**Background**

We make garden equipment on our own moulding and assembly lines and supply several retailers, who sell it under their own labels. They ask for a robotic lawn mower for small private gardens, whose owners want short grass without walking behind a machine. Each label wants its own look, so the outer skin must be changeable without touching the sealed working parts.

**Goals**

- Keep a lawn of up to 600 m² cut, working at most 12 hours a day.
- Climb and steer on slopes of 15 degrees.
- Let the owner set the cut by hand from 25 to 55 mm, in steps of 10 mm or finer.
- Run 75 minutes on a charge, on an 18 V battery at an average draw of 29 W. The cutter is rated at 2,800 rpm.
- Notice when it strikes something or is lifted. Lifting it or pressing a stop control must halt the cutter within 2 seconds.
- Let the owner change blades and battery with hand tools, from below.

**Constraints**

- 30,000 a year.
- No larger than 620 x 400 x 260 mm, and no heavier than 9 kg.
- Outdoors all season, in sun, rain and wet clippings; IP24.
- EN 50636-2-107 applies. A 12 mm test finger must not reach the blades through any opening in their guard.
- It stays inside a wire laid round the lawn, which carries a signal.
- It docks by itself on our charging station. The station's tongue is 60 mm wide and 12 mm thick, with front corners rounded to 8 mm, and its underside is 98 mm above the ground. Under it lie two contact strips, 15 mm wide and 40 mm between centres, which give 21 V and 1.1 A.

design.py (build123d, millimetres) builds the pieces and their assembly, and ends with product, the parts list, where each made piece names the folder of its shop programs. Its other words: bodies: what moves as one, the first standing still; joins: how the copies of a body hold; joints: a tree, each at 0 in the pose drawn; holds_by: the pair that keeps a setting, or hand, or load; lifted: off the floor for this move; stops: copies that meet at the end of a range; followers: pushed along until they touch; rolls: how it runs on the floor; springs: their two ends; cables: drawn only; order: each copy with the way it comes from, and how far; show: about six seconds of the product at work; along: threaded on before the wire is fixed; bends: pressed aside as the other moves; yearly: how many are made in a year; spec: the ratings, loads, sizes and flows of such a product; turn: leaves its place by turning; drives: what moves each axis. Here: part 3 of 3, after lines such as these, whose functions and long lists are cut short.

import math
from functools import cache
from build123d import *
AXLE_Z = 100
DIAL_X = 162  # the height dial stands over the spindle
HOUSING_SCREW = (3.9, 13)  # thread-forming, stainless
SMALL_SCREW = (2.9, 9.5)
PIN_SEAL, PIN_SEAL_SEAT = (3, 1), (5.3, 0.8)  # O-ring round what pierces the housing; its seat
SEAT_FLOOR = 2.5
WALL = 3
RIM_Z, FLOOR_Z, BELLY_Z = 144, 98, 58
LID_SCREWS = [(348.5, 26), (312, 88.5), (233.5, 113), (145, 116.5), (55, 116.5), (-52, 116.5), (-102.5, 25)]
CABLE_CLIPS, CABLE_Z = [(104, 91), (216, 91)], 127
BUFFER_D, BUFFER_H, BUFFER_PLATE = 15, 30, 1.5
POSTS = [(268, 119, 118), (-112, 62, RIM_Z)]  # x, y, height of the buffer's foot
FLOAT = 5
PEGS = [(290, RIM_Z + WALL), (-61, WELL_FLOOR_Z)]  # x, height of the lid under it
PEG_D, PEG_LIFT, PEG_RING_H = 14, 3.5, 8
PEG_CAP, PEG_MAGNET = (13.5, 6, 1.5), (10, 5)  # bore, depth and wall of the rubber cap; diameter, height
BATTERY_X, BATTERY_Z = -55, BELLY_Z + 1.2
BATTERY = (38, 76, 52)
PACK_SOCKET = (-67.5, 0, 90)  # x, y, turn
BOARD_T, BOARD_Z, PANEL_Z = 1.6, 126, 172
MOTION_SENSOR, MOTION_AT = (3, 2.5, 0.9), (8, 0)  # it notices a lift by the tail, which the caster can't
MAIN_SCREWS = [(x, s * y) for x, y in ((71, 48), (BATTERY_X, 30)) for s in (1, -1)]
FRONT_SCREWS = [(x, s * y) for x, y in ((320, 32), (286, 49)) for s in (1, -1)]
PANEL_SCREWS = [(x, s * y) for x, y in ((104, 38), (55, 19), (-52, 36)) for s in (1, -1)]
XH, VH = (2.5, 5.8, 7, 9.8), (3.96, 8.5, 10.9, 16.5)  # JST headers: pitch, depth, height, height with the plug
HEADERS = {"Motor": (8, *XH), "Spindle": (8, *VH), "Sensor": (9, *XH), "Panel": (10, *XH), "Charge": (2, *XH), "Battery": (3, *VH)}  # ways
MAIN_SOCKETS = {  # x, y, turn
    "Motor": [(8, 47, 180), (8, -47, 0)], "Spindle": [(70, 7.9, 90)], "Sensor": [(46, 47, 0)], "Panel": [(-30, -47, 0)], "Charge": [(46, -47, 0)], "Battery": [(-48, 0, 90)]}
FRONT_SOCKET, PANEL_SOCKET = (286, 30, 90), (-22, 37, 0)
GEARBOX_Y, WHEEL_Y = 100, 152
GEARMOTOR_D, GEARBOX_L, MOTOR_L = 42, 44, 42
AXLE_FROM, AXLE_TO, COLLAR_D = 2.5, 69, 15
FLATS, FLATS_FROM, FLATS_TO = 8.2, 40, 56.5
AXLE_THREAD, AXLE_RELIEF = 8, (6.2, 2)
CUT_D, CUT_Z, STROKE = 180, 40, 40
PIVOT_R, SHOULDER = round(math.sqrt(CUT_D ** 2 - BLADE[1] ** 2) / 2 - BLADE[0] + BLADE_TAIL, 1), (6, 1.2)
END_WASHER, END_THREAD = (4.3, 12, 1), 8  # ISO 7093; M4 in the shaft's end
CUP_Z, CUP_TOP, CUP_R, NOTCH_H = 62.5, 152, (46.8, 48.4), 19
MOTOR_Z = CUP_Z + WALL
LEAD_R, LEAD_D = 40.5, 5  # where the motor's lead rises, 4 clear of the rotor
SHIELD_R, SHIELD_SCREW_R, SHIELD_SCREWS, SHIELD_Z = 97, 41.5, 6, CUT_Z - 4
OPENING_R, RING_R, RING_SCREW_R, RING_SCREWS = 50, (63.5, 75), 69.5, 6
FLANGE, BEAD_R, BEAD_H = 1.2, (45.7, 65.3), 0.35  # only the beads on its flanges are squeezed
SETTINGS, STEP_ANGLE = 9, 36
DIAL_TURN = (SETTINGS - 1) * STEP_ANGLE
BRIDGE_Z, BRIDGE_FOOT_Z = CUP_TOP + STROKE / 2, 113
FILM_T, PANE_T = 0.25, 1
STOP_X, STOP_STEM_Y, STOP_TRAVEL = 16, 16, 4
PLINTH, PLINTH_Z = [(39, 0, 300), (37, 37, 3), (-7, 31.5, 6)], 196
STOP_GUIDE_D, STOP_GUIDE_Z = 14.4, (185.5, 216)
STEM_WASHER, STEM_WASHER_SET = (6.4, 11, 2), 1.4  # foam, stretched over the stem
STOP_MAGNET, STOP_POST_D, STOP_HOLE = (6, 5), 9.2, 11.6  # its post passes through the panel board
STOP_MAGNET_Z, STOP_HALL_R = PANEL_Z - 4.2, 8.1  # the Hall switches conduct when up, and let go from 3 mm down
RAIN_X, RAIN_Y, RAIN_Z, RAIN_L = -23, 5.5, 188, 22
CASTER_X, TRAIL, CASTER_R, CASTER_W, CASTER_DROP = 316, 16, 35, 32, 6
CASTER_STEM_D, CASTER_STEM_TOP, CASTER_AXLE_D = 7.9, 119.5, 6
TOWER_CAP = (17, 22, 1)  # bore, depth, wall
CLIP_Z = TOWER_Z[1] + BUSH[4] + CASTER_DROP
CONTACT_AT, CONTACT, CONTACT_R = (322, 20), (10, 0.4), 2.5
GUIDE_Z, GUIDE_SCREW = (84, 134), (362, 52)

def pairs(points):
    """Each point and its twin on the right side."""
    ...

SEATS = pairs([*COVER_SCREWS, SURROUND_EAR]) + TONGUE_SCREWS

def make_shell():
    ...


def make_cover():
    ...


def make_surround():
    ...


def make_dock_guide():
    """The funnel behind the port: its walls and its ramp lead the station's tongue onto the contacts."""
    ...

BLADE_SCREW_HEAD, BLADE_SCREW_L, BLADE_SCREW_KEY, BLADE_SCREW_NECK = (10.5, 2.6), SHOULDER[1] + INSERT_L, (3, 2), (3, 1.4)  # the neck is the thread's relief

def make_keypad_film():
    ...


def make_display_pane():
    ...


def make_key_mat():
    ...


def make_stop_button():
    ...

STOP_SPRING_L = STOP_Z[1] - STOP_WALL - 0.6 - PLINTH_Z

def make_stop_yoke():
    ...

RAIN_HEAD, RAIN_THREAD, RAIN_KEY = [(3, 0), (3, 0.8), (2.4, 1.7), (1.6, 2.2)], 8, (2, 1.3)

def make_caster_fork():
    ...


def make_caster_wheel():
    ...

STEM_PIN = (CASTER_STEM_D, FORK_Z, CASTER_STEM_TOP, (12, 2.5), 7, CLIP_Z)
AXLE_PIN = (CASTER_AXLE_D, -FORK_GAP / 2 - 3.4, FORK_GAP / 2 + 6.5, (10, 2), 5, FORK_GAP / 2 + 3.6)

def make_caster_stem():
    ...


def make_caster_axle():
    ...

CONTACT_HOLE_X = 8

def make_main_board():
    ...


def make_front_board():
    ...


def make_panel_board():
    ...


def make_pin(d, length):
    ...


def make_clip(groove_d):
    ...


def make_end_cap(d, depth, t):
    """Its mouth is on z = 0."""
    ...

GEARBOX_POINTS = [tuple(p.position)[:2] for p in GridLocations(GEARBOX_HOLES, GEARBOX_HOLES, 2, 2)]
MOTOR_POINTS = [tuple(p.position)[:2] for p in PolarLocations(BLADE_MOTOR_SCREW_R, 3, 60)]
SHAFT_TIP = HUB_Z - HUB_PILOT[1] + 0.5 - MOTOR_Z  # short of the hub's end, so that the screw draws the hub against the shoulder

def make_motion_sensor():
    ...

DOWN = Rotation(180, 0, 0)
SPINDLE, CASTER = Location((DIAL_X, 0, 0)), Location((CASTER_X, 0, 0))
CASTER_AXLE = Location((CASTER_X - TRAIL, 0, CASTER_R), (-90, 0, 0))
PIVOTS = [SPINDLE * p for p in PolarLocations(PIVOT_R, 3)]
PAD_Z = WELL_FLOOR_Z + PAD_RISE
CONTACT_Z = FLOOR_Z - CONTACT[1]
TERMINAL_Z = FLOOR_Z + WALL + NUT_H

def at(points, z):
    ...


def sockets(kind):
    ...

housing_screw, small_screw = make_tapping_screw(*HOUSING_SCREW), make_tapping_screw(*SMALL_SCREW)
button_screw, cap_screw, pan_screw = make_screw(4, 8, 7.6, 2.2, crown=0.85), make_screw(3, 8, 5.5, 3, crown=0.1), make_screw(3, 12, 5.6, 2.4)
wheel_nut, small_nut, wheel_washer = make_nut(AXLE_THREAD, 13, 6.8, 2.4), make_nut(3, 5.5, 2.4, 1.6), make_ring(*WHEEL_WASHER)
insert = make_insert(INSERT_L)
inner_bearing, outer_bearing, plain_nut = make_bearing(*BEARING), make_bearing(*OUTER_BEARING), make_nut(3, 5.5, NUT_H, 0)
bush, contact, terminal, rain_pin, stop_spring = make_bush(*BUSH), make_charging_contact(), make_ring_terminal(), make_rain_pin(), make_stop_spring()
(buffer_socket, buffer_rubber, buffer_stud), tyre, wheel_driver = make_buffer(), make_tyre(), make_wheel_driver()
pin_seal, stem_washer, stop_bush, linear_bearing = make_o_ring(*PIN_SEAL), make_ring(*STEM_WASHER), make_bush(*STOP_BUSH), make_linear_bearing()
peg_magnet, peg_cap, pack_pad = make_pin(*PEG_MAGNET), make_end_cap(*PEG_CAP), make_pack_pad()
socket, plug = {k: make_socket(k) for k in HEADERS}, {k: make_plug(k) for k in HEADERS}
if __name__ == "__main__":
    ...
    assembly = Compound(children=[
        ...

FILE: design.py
        CASTER * make_caster_fork(),  # Caster fork-1
        CASTER * make_caster_stem(),  # Caster stem-1
        CASTER * Pos(0, 0, CLIP_Z) * make_clip(STEM_PIN[4]),  # Stem clip-1
        CASTER * Pos(0, 0, CASTER_STEM_TOP) * make_pin(6, 3),  # Lift magnet-1
        CASTER * Pos(0, 0, FLOOR_Z + WALL + 0.5) * make_end_cap(*TOWER_CAP),  # Tower cap-1
        CASTER_AXLE * make_caster_wheel(),  # Caster wheel-1
        CASTER_AXLE * make_caster_axle(),  # Caster axle-1
        CASTER_AXLE * Pos(0, 0, AXLE_PIN[5]) * make_clip(AXLE_PIN[4]),  # Axle clip-1
        *[p * Pos(-CONTACT_HOLE_X, 0, 0) * contact for p in at(pairs([CONTACT_AT]), CONTACT_Z)],  # Charging contact
        *[p * DOWN * pan_screw for p in at(pairs([CONTACT_AT]), CONTACT_Z)],  # Contact screw
        *[p * pin_seal for p in at(pairs([CONTACT_AT]), FLOOR_Z + PIN_SEAL_SEAT[1] / 2)],  # Contact seal
        *[p * plain_nut for p in at(pairs([CONTACT_AT]), FLOOR_Z + WALL)],  # Contact nut
        *[p * terminal for p in at(pairs([CONTACT_AT]), TERMINAL_Z)],  # Ring terminal
        *[p * small_nut for p in at(pairs([CONTACT_AT]), TERMINAL_Z + 0.6)],  # Terminal nut
        Pos(0, 0, BOARD_Z) * make_main_board(),  # Main board-1
        Pos(*MOTION_AT, BOARD_Z + BOARD_T) * make_motion_sensor(),  # Motion sensor-1

        Pos(0, 0, BOARD_Z) * make_front_board(),  # Front board-1
        *[p * small_screw for p in at(MAIN_SCREWS + FRONT_SCREWS, BOARD_Z + BOARD_T)],  # Board screw
        Pos(0, 0, PANEL_Z - BOARD_T) * make_panel_board(),  # Panel board-1
        *[p * DOWN * small_screw for p in at(PANEL_SCREWS, PANEL_Z - BOARD_T)],  # Panel screw
        *[p * socket["Motor"] for p in sockets("Motor")],  # Motor socket
        *[p * plug["Motor"] for p in sockets("Motor")],  # Motor plug
        *[p * socket["Spindle"] for p in sockets("Spindle")],  # Spindle socket
        *[p * plug["Spindle"] for p in sockets("Spindle")],  # Spindle plug
        *[p * socket["Sensor"] for p in sockets("Sensor")],  # Sensor socket
        *[p * plug["Sensor"] for p in sockets("Sensor")],  # Sensor plug
        *[p * socket["Panel"] for p in sockets("Panel")],  # Panel socket
        *[p * plug["Panel"] for p in sockets("Panel")],  # Panel plug
        *[p * socket["Charge"] for p in sockets("Charge")],  # Charge socket
        *[p * plug["Charge"] for p in sockets("Charge")],  # Charge plug
        *[p * socket["Battery"] for p in sockets("Battery")],  # Battery socket
        *[p * plug["Battery"] for p in sockets("Battery")],  # Battery plug
        Location() * make_key_mat(),  # Key mat-1
        Pos(0, 0, PAD_Z - PANE_T) * make_display_pane(),  # Display window-1
        Pos(0, 0, PAD_Z) * make_keypad_film(),  # Keypad film-1
        *[p * rain_pin for p in at(pairs([(RAIN_X, RAIN_Y)]), RAIN_Z)],  # Rain pin
        *[p * pin_seal for p in at(pairs([(RAIN_X, RAIN_Y)]), RAIN_Z - PIN_SEAL_SEAT[1] / 2)],  # Rain pin seal
        *[p * DOWN * small_nut for p in at(pairs([(RAIN_X, RAIN_Y)]), PANEL_Z - BOARD_T)],  # Rain pin nut
        *[p * stop_bush for p in at(pairs([(STOP_X, STOP_STEM_Y)]), STOP_GUIDE_Z[1])],  # Stop bush
        Location() * make_stop_button(),  # Stop button-1
        *[p * stop_spring for p in at(pairs([(STOP_X, STOP_STEM_Y)]), PLINTH_Z)],  # Stop spring
        Pos(STOP_X, 0, 0) * make_stop_yoke(),  # Stop yoke-1
        *[p * stem_washer for p in at(pairs([(STOP_X, STOP_STEM_Y)]), STOP_GUIDE_Z[0] + (STEM_WASHER_SET - STEM_WASHER[2]) / 2)],  # Stop seal
        *[p * DOWN * housing_screw for p in at(pairs([(STOP_X, STOP_STEM_Y)]), STOP_GUIDE_Z[0] - SEAT_FLOOR)],  # Yoke screw
        Pos(STOP_X, 0, STOP_MAGNET_Z) * make_pin(*STOP_MAGNET),  # Stop magnet-1
        Location() * make_shell(),  # Shell-1
        Location() * make_cover(),  # Cover-1
        Location() * make_surround(),  # Surround-1
        *[Pos(x, y, z - SEAT_FLOOR) * DOWN * housing_screw for x, y, z in SEATS],  # Cover screw
        Location() * make_dock_guide(),  # Dock guide-1
        *[p * DOWN * small_screw for p in at(pairs([GUIDE_SCREW]), GUIDE_Z[1] - SEAT_FLOOR)],  # Guide screw
        *[Pos(x, 0, z + PEG_LIFT) * peg_magnet for x, z in PEGS],  # Bump magnet
        *[Pos(x, 0, z + PEG_LIFT + PEG_CAP[1]) * DOWN * peg_cap for x, z in PEGS],  # Bump cap
        *[Pos(x, y, z + BUFFER_H) * DOWN * insert for x, y, z in pairs(POSTS)],  # Shell insert
        *[Pos(p) * buffer_stud for p in pairs(POSTS)],  # Buffer stud
        *[Pos(p) * buffer_rubber for p in pairs(POSTS)],  # Buffer rubber
        *[Pos(p) * buffer_socket for p in pairs(POSTS)],  # Buffer socket
        *[Pos(x, y, z - WALL) * DOWN * button_screw for x, y, z in pairs(POSTS)],  # Buffer screw, thread lock
    ])


# ================================================================ the product
UP, BELOW, AHEAD = [0, 0, 1], [0, 0, -1], [1, 0, 0]
BLACK, GREY, CHASSIS = "#353537 plastic", "#cfd0d2 plastic", "#232325 plastic"


def made(name, material, finish, **more):
    return {name: {"folder": name.split(",")[0].lower().replace(" ", "_"), "material": material, "finish": finish, **more}}


def copies(name, first, last=None):
    return [f"{name}-{k}" for k in (range(first, last + 1) if last else range(1, first + 1))]


def put(what, way, travel):
    return {"put": what if isinstance(what, list) else [what], "from": way, "travel": travel}


def tapped(d, pitch, start, end, male=False):
    return {"male": male, "d": d, "pitch": pitch, "from": list(start), "to": list(end)}


def drive_steps(k, side):
    out, inward, fours = [0, side, 0], [0, -side, 0], (4 * k - 3, 4 * k)
    bearing = lambda place: [f"{place} 2RS bearing {ring} ring-{k}" for ring in ("outer", "inner")]
    return [{"group": f"axle {k}", "steps": [{"put": [f"Axle-{k}"]}, put(bearing("Outboard"), out, 50)]}, {"group": f"drive {k}", "steps": [
        {"put": [f"Drive pod-{k}"]}, put(f"Shaft seal-{k}", inward, 45), put(f"@axle {k}", inward, 75), put(bearing("Inboard"), inward, 15),  # a sleeve presses each bearing by the ring that is tight
        put(copies("Gearmotor seal", *fours), inward, 10), put([f"Wheel gearmotor-{k}", f"Gearmotor output-{k}"], inward, 15), put(copies("Gearmotor screw, thread lock", *fours), out, 45), put(f"Pod seal-{k}", inward, 110)]},
        put(f"@drive {k}", out, 115), put(copies("Pod screw", *fours), out, 20)]


def wheel_steps(k, side):
    return [{"group": f"wheel {k}", "steps": [{"put": [f"Wheel-{k}"]}, {"put": [f"Tyre-{k}"], "in_place": "poured"}, put(f"Wheel driver-{k}", [0, -side, 0], 35)]},  # the tyre is injected round the wheel
            put(f"@wheel {k}", [0, side, 0], 60),
            *[put(f"{name}-{k}", [0, side, 0], 60) for name in ("Wheel washer", "Wheel nut", "Hub cap")]]


def wheel_body(k):
    return [f"{name}-{k}" for name in ("Wheel", "Tyre", "Wheel driver", "Axle", "Gearmotor output", "Wheel washer", "Wheel nut", "Hub cap", "Inboard 2RS bearing inner ring", "Outboard 2RS bearing inner ring")]


def plugged(kind, *numbers):
    return [f"{kind} {part}-{k}" for k in numbers for part in ("socket", "plug")]


def plug_end(kind, k=0, dx=0):
    x, y, _ = MAIN_SOCKETS[kind][k]
    return ["chassis", [x + dx, y, BOARD_Z + BOARD_T + HEADERS[kind][-1]], BELOW]


def along_wall(side, dz=0):
    return [["chassis", [x, side * y, CABLE_Z + dz], [-1, 0, 0]] for x, y in CABLE_CLIPS[::-1]]


def wheel_lead(k, side):
    return {"d": 4, "cores": 8, "finish": "black rubber", "through": [
        ["chassis", [GEARMOTOR_D / 2 - 2, side * 16, AXLE_Z], AHEAD], ["chassis", [38, side * 36, AXLE_Z], [0, side, 0]], ["chassis", [38, side * 76, 125], UP],
        ["chassis", [22, side * 64, 158], [-0.6, -0.8 * side, 0]], plug_end("Motor", k)]}


def charge_lead(side):
    return {"d": 1.6, "finish": "red plastic" if side > 0 else "black plastic", "through": [
        ["chassis", [CONTACT_AT[0] - 13, side * CONTACT_AT[1], TERMINAL_Z + 1.7], [-1, 0, 0]], ["chassis", [272, -42 + 6 * side, 116], [-0.6, -0.8, 0.1]], *along_wall(-1, side),
        ["chassis", [64, -66, 152 + side], [-0.7, 0.7, 0]], plug_end("Charge", 0, -XH[0] / 2 * side)]}


WHEEL_MOTOR = "brushless geared motor 18 V 12 W with Hall encoder, 42 mm, planetary 100:1, 38 rpm, 2 N m"
SPINDLE_MOTOR = "brushless outer-rotor motor 18 V 40 W 2800 rpm with Hall encoder, 68 mm, two sealed 608 bearings, shaft end tapped M4"
BUFFER = "rubber-metal buffer 15 x 30, M4 stud and M4 socket, 45 Shore A"
TAPPING = {size: {"bought": "TAPPING {}x{}".format(*size), "finish": "stainless steel", "material": "stainless steel 304"} for size in (HOUSING_SCREW, SMALL_SCREW)}
STAINLESS = {"finish": "stainless steel", "material": "stainless steel 304"}

product = {
    "name": "Robotic lawn mower",
    "yearly": 30000,
    "pieces": {
        **made("Shell", "ASA", BLACK), **made("Cover", "ASA", GREY), **made("Surround", "ASA", "#151516 plastic"), **made("Dock guide", "ASA", "#e2e2e2 plastic"),
        **made("Tub", "PP-GF30", CHASSIS), **made("Lid", "ASA", "#1b1b1c plastic"), **made("Battery hatch", "PP-GF30", CHASSIS), **made("Rear guard", "PP", BLACK),
        **made("Hatch gasket", "foam", "black foam"),
        **made("Drive pod", "aluminium A380", "black paint"), **made("Wheel", "PP", BLACK), **made("Tyre", "TPE", "#2a2a2b rubber"), **made("Hub cap", "PP", GREY),
        **made("Wheel driver", "sintered stainless steel", "stainless steel"),
        **made("Axle", "stainless steel 303", "stainless steel", threads=[tapped(AXLE_THREAD, 1.25, (0, 0, AXLE_TO), (0, 0, FLATS_TO + AXLE_RELIEF[1]), True)]),
        **made("Motor cup", "PP-GF30", CHASSIS), **made("Bellows", "rubber EPDM", "black rubber"), **made("Bellows ring", "PP-GF30", CHASSIS), **made("Blade shield", "PP", BLACK),
        **made("Disc hub", "aluminium 6061-T6", "aluminium"), **made("Blade disc", "PA6-GF30", CHASSIS), **made("Blade", "stainless steel 420", "stainless steel"),
        **made("Blade screw, thread lock", "stainless steel 304", "stainless steel", threads=[tapped(4, 0.7, (0, 0, BLADE_SCREW_L), (0, 0, SHOULDER[1] + BLADE_SCREW_NECK[1]), True)]),
        **made("Height bridge", "PP-GF30", CHASSIS), **made("Height cam", "acetal (POM)", "white plastic"), **made("Index wheel", "acetal (POM)", "white plastic"),
        **made("Detent leaf spring", "stainless spring steel 301", "stainless steel", flexible=True), **made("Dial", "acetal (POM)", "#c2c3c5 plastic"), **made("Dial cap", "PP", "#c2c3c5 plastic"),
        **made("Caster fork", "PA6-GF30", CHASSIS), **made("Caster wheel", "PP", BLACK),
        **made("Caster stem", "stainless steel 304", "stainless steel"), **made("Caster axle", "stainless steel 304", "stainless steel"),
        **made("Charging contact", "phosphor bronze", "nickel", flexible=True),
        **made("Main board", "FR4", "green"), **made("Front board", "FR4", "green"), **made("Panel board", "FR4", "black"),
        **made("Key mat", "silicone", "#77787a rubber"), **made("Display window", "PC", "clear"), **made("Keypad film", "PET", "#101011 plastic"),
        **made("Rain pin", "stainless steel 304", "stainless steel", threads=[tapped(3, 0.5, (0, 0, -RAIN_L), (0, 0, RAIN_THREAD - RAIN_L), True)]),
        **made("Stop button", "ASA", "#f0202e plastic"), **made("Stop yoke", "ASA", CHASSIS), **made("Stop spring", "stainless steel 304", "stainless steel"),
        **{f"{name} screw": TAPPING[HOUSING_SCREW] for name in ("Lid", "Hatch", "Guard", "Pod", "Bridge", "Cam", "Dial", "Yoke", "Cover")},
        **{f"{name} screw": TAPPING[SMALL_SCREW] for name in ("Ring", "Shield", "Board", "Panel", "Guide")},
        **{name: {"bought": "ISO7380 M4x8", **STAINLESS} for name in ("Motor screw, thread lock", "Disc screw, thread lock", "Hub end screw, thread lock", "Buffer screw, thread lock")},
        **{name: {"bought": size, **STAINLESS} for name, size in (
            ("Gearmotor screw, thread lock", "ISO4762 M3x8"), ("Hub set screw, thread lock", "ISO4026 M4x4"), ("Terminal nut", "ISO10511 M3"),
            ("Rain pin nut", "ISO10511 M3"), ("Wheel nut", "ISO7040 M8"), ("Stem clip", "DIN6799 7"), ("Axle clip", "DIN6799 5"))},
        "Wheel washer": {"bought": "large washer ISO 7093 8.4 x 24 x 2", **STAINLESS, "grams": 6}, "Hub washer": {"bought": "large washer ISO 7093 4.3 x 12 x 1", **STAINLESS, "grams": 0.8},
        "Guide rod": {"bought": "linear shaft 8 g6 x 78, hardened, ground and chromed", "material": "hardened shaft steel", "finish": "chrome", "grams": 31},
        "Linear bearing": {"bought": "linear ball bearing LM8UU 8 x 15 x 24, sealed and greased", "material": "bearing steel 100Cr6", "finish": "steel", "grams": 13},
        "Stop bush": {"bought": "flanged self-lubricating plastic bush 8 x 10 x 30", "material": "acetal (POM)", "finish": "grey plastic", "grams": 1.3},
        **{f"{place} 2RS bearing {ring} ring": {"bought": f"BEARING {size}"} for place, size in (("Inboard", 6001), ("Outboard", 6901)) for ring in ("inner", "outer")},
        **{name: {"bought": size, "material": "brass C260", "finish": "nickel"} for name, size in (("Contact screw", "ISO7045 M3x12"), ("Contact nut", "ISO4032 M3"))},
        "Follower pin": {"bought": "grooved pin ISO 8741 5 x 30", **STAINLESS, "grams": 4.6},
        "Disc insert": {"bought": "INSERT M4x8"}, "Shell insert": {"bought": "INSERT M4x8"},
        "Lift magnet": {"bought": "MAGNET 6x3"}, "Stop magnet": {"bought": "MAGNET 6x5"}, "Bump magnet": {"bought": "MAGNET 10x5"},
        **{name: {"bought": "ORING 3x1", "material": "rubber EPDM"} for name in ("Contact seal", "Rain pin seal", "Gearmotor seal")},
        "Stop seal": {"bought": "closed-cell foam washer 6.4 x 11 x 2", "material": "foam", "finish": "black foam", "grams": 0.02},
        "Tower cap": {"bought": "push-on rubber end cap 17 x 22", "material": "rubber EPDM", "finish": "black rubber", "grams": 2},
        "Bump cap": {"bought": "push-on rubber end cap 13.5 x 6", "material": "rubber EPDM", "finish": "black rubber", "grams": 0.9},
        "Battery pad": {"bought": "self-adhesive foam pad 30 x 12 x 4", "material": "foam", "finish": "black foam", "grams": 0.2},
        "Pod seal": {"bought": "ORING 56x2", "material": "rubber EPDM"}, "Stem seal": {"bought": "ORING 12x1.5", "material": "rubber EPDM"},
        "Motor seal": {"bought": "ORING 62x1.5", "material": "rubber EPDM"},
        "Lid seal": {"bought": "closed-cell silicone sponge cord 3.5 mm, joined to a ring", "material": "foam", "finish": "white foam", "grams": 4},
        "Shaft seal": {"bought": "radial shaft seal DIN 3760 12 x 22 x 7", "material": "rubber NBR", "finish": "black rubber", "grams": 5},
        "Vent membrane": {"bought": "self-adhesive vent patch 25 mm, water-repellent polyester mesh", "material": "PET", "finish": "white plastic", "grams": 0.1},
        "Caster bush": {"bought": "flanged sintered bronze bush 8 x 12 x 8", "material": "sintered bronze", "finish": "bronze", "grams": 5},
        "Ring terminal": {"bought": "crimp ring terminal M3, 0.5 to 1 mm2", "material": "copper", "finish": "tin", "grams": 0.5},
        "Battery": {"bought": "lithium-ion battery pack 18 V 2.5 Ah (20 V max), 5 x 18650 with protection board and thermistor", "finish": "#2a62b8 plastic", "grams": 400},
        "Motion sensor": {"bought": "motion sensor, 3-axis accelerometer and 3-axis gyroscope, 3 x 2.5 x 0.9", "finish": "black plastic", "grams": 0.02},
        "Wheel gearmotor": {"bought": WHEEL_MOTOR, "finish": "steel", "grams": 640, "threads": [tapped(3, 0.5, (*p, 0), (*p, -7)) for p in GEARBOX_POINTS]},
        "Gearmotor output": {"bought": WHEEL_MOTOR, "finish": "steel", "grams": 7},
        "Blade motor stator": {"bought": SPINDLE_MOTOR, "finish": "aluminium", "grams": 200, "threads": [tapped(4, 0.7, (*p, 0), (*p, 6.5)) for p in MOTOR_POINTS]},
        "Blade motor rotor": {"bought": SPINDLE_MOTOR, "finish": "zinc steel", "grams": 130,
                              "threads": [tapped(4, 0.7, (0, 0, SHAFT_TIP), (0, 0, SHAFT_TIP + END_THREAD))]},
        "Buffer rubber": {"bought": BUFFER, "material": "rubber CR", "finish": "black rubber", "grams": 6},
        "Buffer socket": {"bought": BUFFER, "finish": "zinc steel", "grams": 3, "threads": [tapped(4, 0.7, (0, 0, 0), (0, 0, 7))]},
        "Buffer stud": {"bought": BUFFER, "finish": "zinc steel", "grams": 3, "threads": [tapped(4, 0.7, (0, 0, BUFFER_H), (0, 0, BUFFER_H + 8), True)]},
        **{f"{kind} {part}": {"bought": f"JST {'VH' if pitch > 3 else 'XH'} connector, {ways} ways, header and plug", "material": "PA6", "finish": "white plastic", "grams": 1}
           for kind, (ways, pitch, *_) in HEADERS.items() for part in ("socket", "plug")},
    },
    "bodies": {
        "chassis": ["Tub-1"],
        "left wheel": wheel_body(1), "right wheel": wheel_body(2),
        "deck": ["Motor cup-1", *copies("Linear bearing", 2), "Motor seal-1", "Follower pin-1", "Blade motor stator-1", *copies("Motor screw, thread lock", 3), "Blade shield-1", *copies("Shield screw", SHIELD_SCREWS)],
        "disc": ["Blade disc-1", "Blade motor rotor-1", "Disc hub-1", "Hub set screw, thread lock-1", "Hub washer-1", "Hub end screw, thread lock-1", *copies("Disc screw, thread lock", 3), *copies("Disc insert", 3), *copies("Blade screw, thread lock", 3)],
        **{f"blade {k}": [f"Blade-{k}"] for k in (1, 2, 3)},
        "dial": ["Dial-1", "Dial screw-1", "Dial cap-1", "Index wheel-1", "Height cam-1", "Cam screw-1"],
        "caster": ["Caster fork-1", "Caster stem-1", "Stem clip-1", "Lift magnet-1", "Caster axle-1", "Axle clip-1"],
        "caster wheel": ["Caster wheel-1"],
        "stop button": ["Stop button-1", "Stop yoke-1", "Stop magnet-1", *copies("Yoke screw", 2), *copies("Stop seal", 2)],
        "shell": ["Shell-1", "Cover-1", "Surround-1", "Dock guide-1", *copies("Bump magnet", 2), *copies("Bump cap", 2), *copies("Cover screw", len(SEATS)), *copies("Guide screw", 2), *copies("Shell insert", 4), *copies("Buffer stud", 4)],
    },
    "joins": [
        *[[f"{place} 2RS bearing {ring} ring-{k}", f"{seat}-{k}", "press"] for k in (1, 2) for place in ("Inboard", "Outboard") for ring, seat in (("outer", "Drive pod"), ("inner", "Axle"))],
        *[[f"{a}-{k}", f"{b}-{k}", how] for k in (1, 2) for a, b, how in (("Shaft seal", "Drive pod", "press"), ("Hub cap", "Wheel", "snap"), ("Tyre", "Wheel", "overmould"), ("Wheel driver", "Wheel", "press"))],
        *[[c, "Tub-1", "press"] for c in ["Guide rod-1", *copies("Caster bush", 2)]],
        *[[f"{name}-{k}", seat, how] for k in (1, 2) for name, seat, how in (
            ("Linear bearing", "Motor cup-1", "press"), ("Stop bush", "Lid-1", "press"), ("Bump cap", "Shell-1", "press"), ("Bump magnet", "Shell-1", "glue"), ("Battery pad", "Battery-1", "glue"))],
        *[[c, "Blade disc-1", "press"] for c in copies("Disc insert", 3)], *[[c, "Shell-1", "press"] for c in copies("Shell insert", 4)],  # knurled and set with heat
        ["Tower cap-1", "Tub-1", "press"], ["Follower pin-1", "Motor cup-1", "press"], ["Dial cap-1", "Dial-1", "snap"], ["Caster stem-1", "Caster fork-1", "press"],
        ["Stem clip-1", "Caster stem-1", "snap"], ["Axle clip-1", "Caster axle-1", "snap"],
        ["Lift magnet-1", "Caster stem-1", "glue"], ["Stop magnet-1", "Stop yoke-1", "glue"],
        ["Vent membrane-1", "Lid-1", "glue"], ["Display window-1", "Lid-1", "glue"], ["Keypad film-1", "Lid-1", "glue"],
        *[[f"{kind} socket-{k + 1}", "Main board-1", "solder"] for kind, places in MAIN_SOCKETS.items() for k in range(len(places))],
        ["Motion sensor-1", "Main board-1", "solder"], ["Sensor socket-2", "Front board-1", "solder"], ["Panel socket-2", "Panel board-1", "solder"],
        *[[f"Contact screw-{k}", f"Charging contact-{k}", "solder"] for k in (1, 2)],
        ["Battery socket-2", "Battery-1", "glue"],  # the pack is sold with its header potted in
    ],
    "joints": [
        *[{"name": name, "type": "hinge", "on": "chassis", "moves": name, "at": [0, side * WHEEL_Y, AXLE_Z], "axis": [0, 1, 0]} for name, side in (("left wheel", 1), ("right wheel", -1))],
        {"name": "dial", "type": "hinge", "on": "chassis", "moves": "dial", "at": [DIAL_X, 0, BRIDGE_Z], "axis": BELOW, "range": [-DIAL_TURN / 2, DIAL_TURN / 2], "holds_by": ["Detent leaf spring-1", "Index wheel-1"]},
        {"name": "cutting height", "type": "slide", "on": "chassis", "moves": "deck", "at": [DIAL_X, 0, CUP_TOP], "axis": UP, "range": [-STROKE / 2, STROKE / 2]},
        {"name": "spindle", "type": "hinge", "on": "deck", "moves": "disc", "at": [DIAL_X, 0, MOTOR_Z], "axis": UP},
        *[{"name": f"blade {k + 1}", "type": "hinge", "on": "disc", "moves": f"blade {k + 1}", "at": [p.position.X, p.position.Y, CUT_Z], "axis": UP} for k, p in enumerate(PIVOTS)],
        {"name": "caster", "type": "turn-slide", "on": "chassis", "moves": "caster", "at": [CASTER_X, 0, FLOOR_Z], "axis": UP, "range": {"slide": [-CASTER_DROP, 0], "turn": [-180, 180]}, "lifted": True},  # it swivels without end
        {"name": "caster wheel", "type": "hinge", "on": "caster", "moves": "caster wheel", "at": [CASTER_X - TRAIL, 0, CASTER_R], "axis": [0, 1, 0]},
        {"name": "stop", "type": "slide", "on": "chassis", "moves": "stop button", "at": [STOP_X, 0, PLINTH_Z], "axis": BELOW, "range": [0, STOP_TRAVEL]},
        {"name": "shell float", "type": "slide", "on": "chassis", "moves": "shell", "at": [*POSTS[0][:2], POSTS[0][2] + BUFFER_H / 2], "axis": AHEAD, "range": [-FLOAT, FLOAT]},  # the buffers give sideways as well
    ],
    "stops": [
        *[{"joint": "dial", "at": a, "between": ["Index wheel-1", "Height bridge-1"]} for a in (-DIAL_TURN / 2, DIAL_TURN / 2)],
        {"joint": "cutting height", "at": STROKE / 2, "between": ["Motor cup-1", "Height bridge-1"]}, {"joint": "cutting height", "at": -STROKE / 2, "between": ["Motor cup-1", "Tub-1"]},
        {"joint": "caster.slide", "at": 0, "between": ["Caster fork-1", "Caster bush-1"]}, {"joint": "caster.slide", "at": -CASTER_DROP, "between": ["Stem clip-1", "Caster bush-2"]},
        {"joint": "stop", "at": 0, "between": ["Stop yoke-1", "Lid-1"]}, {"joint": "stop", "at": STOP_TRAVEL, "between": ["Stop button-1", "Lid-1"]},
        *[{"joint": "shell float", "at": a, "between": ["Bump cap-1", "Lid-1"]} for a in (-FLOAT, FLOAT)],
    ],
    "followers": [{"joint": "cutting height", "between": ["Follower pin-1", "Height cam-1"], "toward": -1}],
    "bends": [["Detent leaf spring-1", "Index wheel-1"]],
    "springs": [
        *[{"copy": f"Stop spring-{k + 1}", "from": ["chassis", [x, y, PLINTH_Z]], "to": ["stop button", [x, y, PLINTH_Z + STOP_SPRING_L]]} for k, (x, y) in enumerate(pairs([(STOP_X, STOP_STEM_Y)]))],
        *[{"copy": f"Buffer rubber-{k + 1}", "from": ["chassis", [x, y, z + BUFFER_PLATE]], "to": ["shell", [x, y, z + BUFFER_H - BUFFER_PLATE]]} for k, (x, y, z) in enumerate(pairs(POSTS))],
        {"copy": "Bellows-1", "from": ["chassis", [DIAL_X, 0, FLOOR_Z]], "to": ["deck", [DIAL_X, 0, CUP_Z - FLANGE]]},  # a seal that stretches with the deck, at under 2 N
    ],
    "rolls": {"along": AHEAD, "wheels": [["left wheel", "Tyre-1"], ["right wheel", "Tyre-2"], ["caster wheel", "Caster wheel-1"]]},
    "drives": [
        *[{"joint": name, "by": [f"Wheel gearmotor-{k}", f"Gearmotor output-{k}"], "rated": 2, "peak": 4, "speed": 230, "brake": False} for k, name in ((1, "left wheel"), (2, "right wheel"))],
        {"joint": "spindle", "by": ["Blade motor stator-1", "Blade motor rotor-1"], "rated": 0.135, "peak": 0.26, "speed": 16800, "brake": False},  # at 2.6 A, and at the limit of 5 A
    ],
    # Rails: the pack gives 18 V (15 to 21 V), 1.6 A mean and 7 A peak, through a 10 A fuse and the main switch, a MOSFET that the power key turns on and the controller holds.
    # A step-down converter gives 3.3 V, 0.6 A from that rail or from the station, so that a flat mower wakes when it is docked.
    # The station gives 21 V, 1.1 A through the two contacts, a fuse, a diode and the charge switch.
    # Each of the three motors has a DRV8316 bridge (8 A peak), which reports its phase currents; the controller limits them to 1.8 A at a wheel and 5 A at the blade.
    # Each has an eight-core lead: three phases (0.25 mm2, the blade's 0.5), three Hall signals, 3.3 V and ground.
    # The stop button's magnet holds two Hall switches on the panel board closed; pressing it, a lost magnet, a broken core or a pulled plug opens them.
    # Each channel then clears its own latch: one puts all three bridges to sleep, the other turns their outputs off, until the controller arms them again after a key is pressed.
    # With either latch clear, or the power off, nine MOSFETs short the windings of all three motors: the disc stops within a second, and the wheels only creep on a slope.
    # The panel lead also carries the keys, the display, the rear bump sensor and the rain pins; the front lead carries both wire coils, the front bump sensor and the lift sensor.
    # By the motion sensor on the main board, the controller stops the cutter when the tail tips up 25 degrees, or when the weaving mower doesn't turn with its wheels for half a second.
    "cables": [
        {"d": 4, "cores": 3, "finish": "red plastic", "through": [  # with a loop, so that the pack comes out of its hatch to be unplugged
            ["chassis", [*PACK_SOCKET[:2], BATTERY_Z + BATTERY[2] + HEADERS["Battery"][-1]], UP], ["chassis", [-72, 18, 147], [0, 1, 0.3]], ["chassis", [-58, 44, 152], AHEAD],
            ["chassis", [-46, 18, 160], [0, -1, 0]], plug_end("Battery")]},
        wheel_lead(0, 1), wheel_lead(1, -1),
        {"d": LEAD_D, "cores": 8, "finish": "black rubber", "through": [
            ["deck", [DIAL_X - LEAD_R, 0, MOTOR_Z + 8], UP], ["deck", [DIAL_X - LEAD_R, 0, 124], UP], ["deck", [DIAL_X - LEAD_R - 16, 0, 140], [-1, 0, 0]],
            ["chassis", [86, -24, 153], [-0.8, -0.4, 0.4]], ["chassis", [70, -10, 162], [0, 1, 0]], plug_end("Spindle")]},
        {"d": 4, "cores": 9, "finish": "grey plastic", "through": [
            ["chassis", [*FRONT_SOCKET[:2], BOARD_Z + BOARD_T + HEADERS["Sensor"][-1]], UP], ["chassis", [274, 35, 150], [-0.9, 0.4, 0]], ["chassis", [248, 62, 135], [-0.5, 0.8, -0.3]], *along_wall(1),
            ["chassis", [64, 66, 152], [-0.7, -0.7, 0]], plug_end("Sensor")]},
        charge_lead(1), charge_lead(-1),
        {"d": 4, "cores": 10, "finish": "grey plastic", "through": [
            ["chassis", [*PANEL_SOCKET[:2], PANEL_Z - BOARD_T - HEADERS["Panel"][-1]], BELOW], ["chassis", [-6, 34, 149], AHEAD], ["chassis", [44, 0, 154], [0, -1, 0]],
            ["chassis", [-12, -38, 156], [-1, -0.3, 0]], plug_end("Panel")]},
    ],
    "order": [
        {"put": ["Tub-1"]}, put(copies("Guide rod", 2), UP, 50),
        {"group": "cutter", "steps": [
            {"put": ["Motor cup-1"]}, put(copies("Linear bearing", 2), UP, 30), put("Motor seal-1", UP, 100), put(["Blade motor stator-1", "Blade motor rotor-1"], UP, 110), put(copies("Motor screw, thread lock", 3), BELOW, 20),
            put("Disc hub-1", BELOW, 20), put("Hub washer-1", BELOW, 10), put("Hub end screw, thread lock-1", BELOW, 15), put("Hub set screw, thread lock-1", AHEAD, 50)]},
        put("@cutter", UP, 140),
        {"group": "height unit", "steps": [
            {"put": ["Height bridge-1"]}, put("Index wheel-1", UP, 20), put("Height cam-1", BELOW, 65), put("Cam screw-1", BELOW, 65), put("Detent leaf spring-1", UP, 10)]},
        put("@height unit", UP, 75), put(copies("Bridge screw", 4), UP, 70), put("Follower pin-1", AHEAD, 30),
        put("Bellows-1", BELOW, 55), put("Bellows ring-1", BELOW, 55), put(copies("Ring screw", RING_SCREWS), BELOW, 60), put("Blade shield-1", BELOW, 25), put(copies("Shield screw", SHIELD_SCREWS), BELOW, 30),
        *drive_steps(1, 1), *drive_steps(2, -1),
        *[{"group": f"contact {k}", "steps": [{"put": [f"Charging contact-{k}"]}, put(f"Contact screw-{k}", BELOW, 20), put(f"Contact seal-{k}", UP, 15)]} for k in (1, 2)],
        put("@contact 1", BELOW, 20), put("@contact 2", BELOW, 20), *[put(copies(name, 2), UP, 45) for name in ("Contact nut", "Ring terminal", "Terminal nut")],
        put("Caster bush-1", BELOW, 15), put("Caster bush-2", UP, 45),
        {"group": "caster", "steps": [
            {"put": ["Caster fork-1"]}, put("Caster stem-1", BELOW, 95), put("Lift magnet-1", UP, 10), put("Caster wheel-1", BELOW, 50), put("Caster axle-1", [0, -1, 0], 50), put("Axle clip-1", [-1, 0, 0], 12)]},
        put("@caster", BELOW, 45), put("Stem clip-1", [-1, 0, 0], 12), put("Tower cap-1", UP, 45),
        {"group": "main board", "steps": [{"put": ["Main board-1"]}, put("Motion sensor-1", UP, 15), *[put(plugged(kind, k + 1), UP, 15) for kind, places in MAIN_SOCKETS.items() for k in range(len(places))]]},
        {"group": "front board", "steps": [{"put": ["Front board-1"]}, put(plugged("Sensor", 2), UP, 15)]},
        put("@main board", UP, 30), put("@front board", UP, 30), put(copies("Board screw", len(MAIN_SCREWS + FRONT_SCREWS)), UP, 30),
        {"group": "battery", "steps": [{"put": ["Battery-1"]}, put(plugged("Battery", 2), UP, 15), put(copies("Battery pad", 2), UP, 10)]},
        put("@battery", BELOW, 80), put("Hatch gasket-1", BELOW, 10), put("Battery hatch-1", BELOW, 10), put(copies("Hatch screw", 4), BELOW, 20),
        {"group": "panel board", "steps": [{"put": ["Panel board-1"]}, put(plugged("Panel", 2), BELOW, 15)]},
        {"group": "lid", "steps": [
            {"put": ["Lid-1"]}, put("Vent membrane-1", UP, 10), put("Display window-1", UP, 10), put("Keypad film-1", UP, 10), put(copies("Stop bush", 2), UP, 35),
            put(copies("Stop spring", 2), UP, 25), put("Stop button-1", UP, 40),
            put(copies("Stop seal", 2), BELOW, 55), put("Stop yoke-1", BELOW, 55), put("Stop magnet-1", BELOW, 45), put(copies("Yoke screw", 2), BELOW, 65), put("Key mat-1", BELOW, 50),
            put(copies("Rain pin seal", 2), UP, 10), put(copies("Rain pin", 2), UP, 30), put("@panel board", BELOW, 35), put(copies("Panel screw", len(PANEL_SCREWS)), BELOW, 45), put(copies("Rain pin nut", 2), BELOW, 35)]},
        put("Lid seal-1", UP, 65), put("@lid", UP, 65), put(copies("Lid screw", 2 * len(LID_SCREWS)), UP, 20), put("Stem seal-1", UP, 15),
        put("Dial-1", UP, 20), put("Dial screw-1", UP, 25), put("Dial cap-1", UP, 12),
        {"group": "disc", "steps": [{"put": ["Blade disc-1"]}, put(copies("Disc insert", 3), UP, 10), put(copies("Blade", 3), BELOW, 10), put(copies("Blade screw, thread lock", 3), BELOW, 12)]},
        put("@disc", BELOW, 20), put(copies("Disc screw, thread lock", 3), BELOW, 20),
        *wheel_steps(1, 1), *wheel_steps(2, -1),
        {"group": "shell", "steps": [
            {"put": ["Shell-1"]}, put(copies("Shell insert", 4), BELOW, 20), put(copies("Bump magnet", 2), BELOW, 20), put(copies("Bump cap", 2), BELOW, 20),
            put("Surround-1", UP, 50), put("Cover-1", UP, 110), put(copies("Cover screw", len(SEATS)), BELOW, 20),
            *[put([f"Buffer {part}-{k}" for part in ("stud", "rubber", "socket")], BELOW, 20) for k in (1, 2, 3, 4)]]},
        put("@shell", UP, 195), put(copies("Buffer screw, thread lock", 4), BELOW, 20), put("Dock guide-1", BELOW, 100), put(copies("Guide screw", 2), BELOW, 20),
        put("Rear guard-1", BELOW, 80), put(copies("Guard screw", 4), BELOW, 75),
    ],
    "show": [
        {"move": {"dial": DIAL_TURN / 2}, "seconds": 0.8}, {"move": {"dial": -2 * STEP_ANGLE}, "seconds": 0.8},
        {"move": {"roll": 500, "spindle": 2880}, "seconds": 2, "steady": True},
        {"move": {"shell float": -FLOAT, "spindle": 3240}, "seconds": 0.3, "steady": True},
        {"move": {"roll": 250, "shell float": 0, "caster.turn": 180, "spindle": 5040}, "seconds": 1.5},
        {"move": {"stop": STOP_TRAVEL}, "seconds": 0.3}, {"move": {"stop": 0}, "seconds": 0.3},
    ],
    "spec": {"grams": 8000, "size": [550, 360, 230], "volts": 18, "watts": 29, "run_hours": 1.25, "ip": 24, "rpm": 2800, "use": "outdoor"},
}
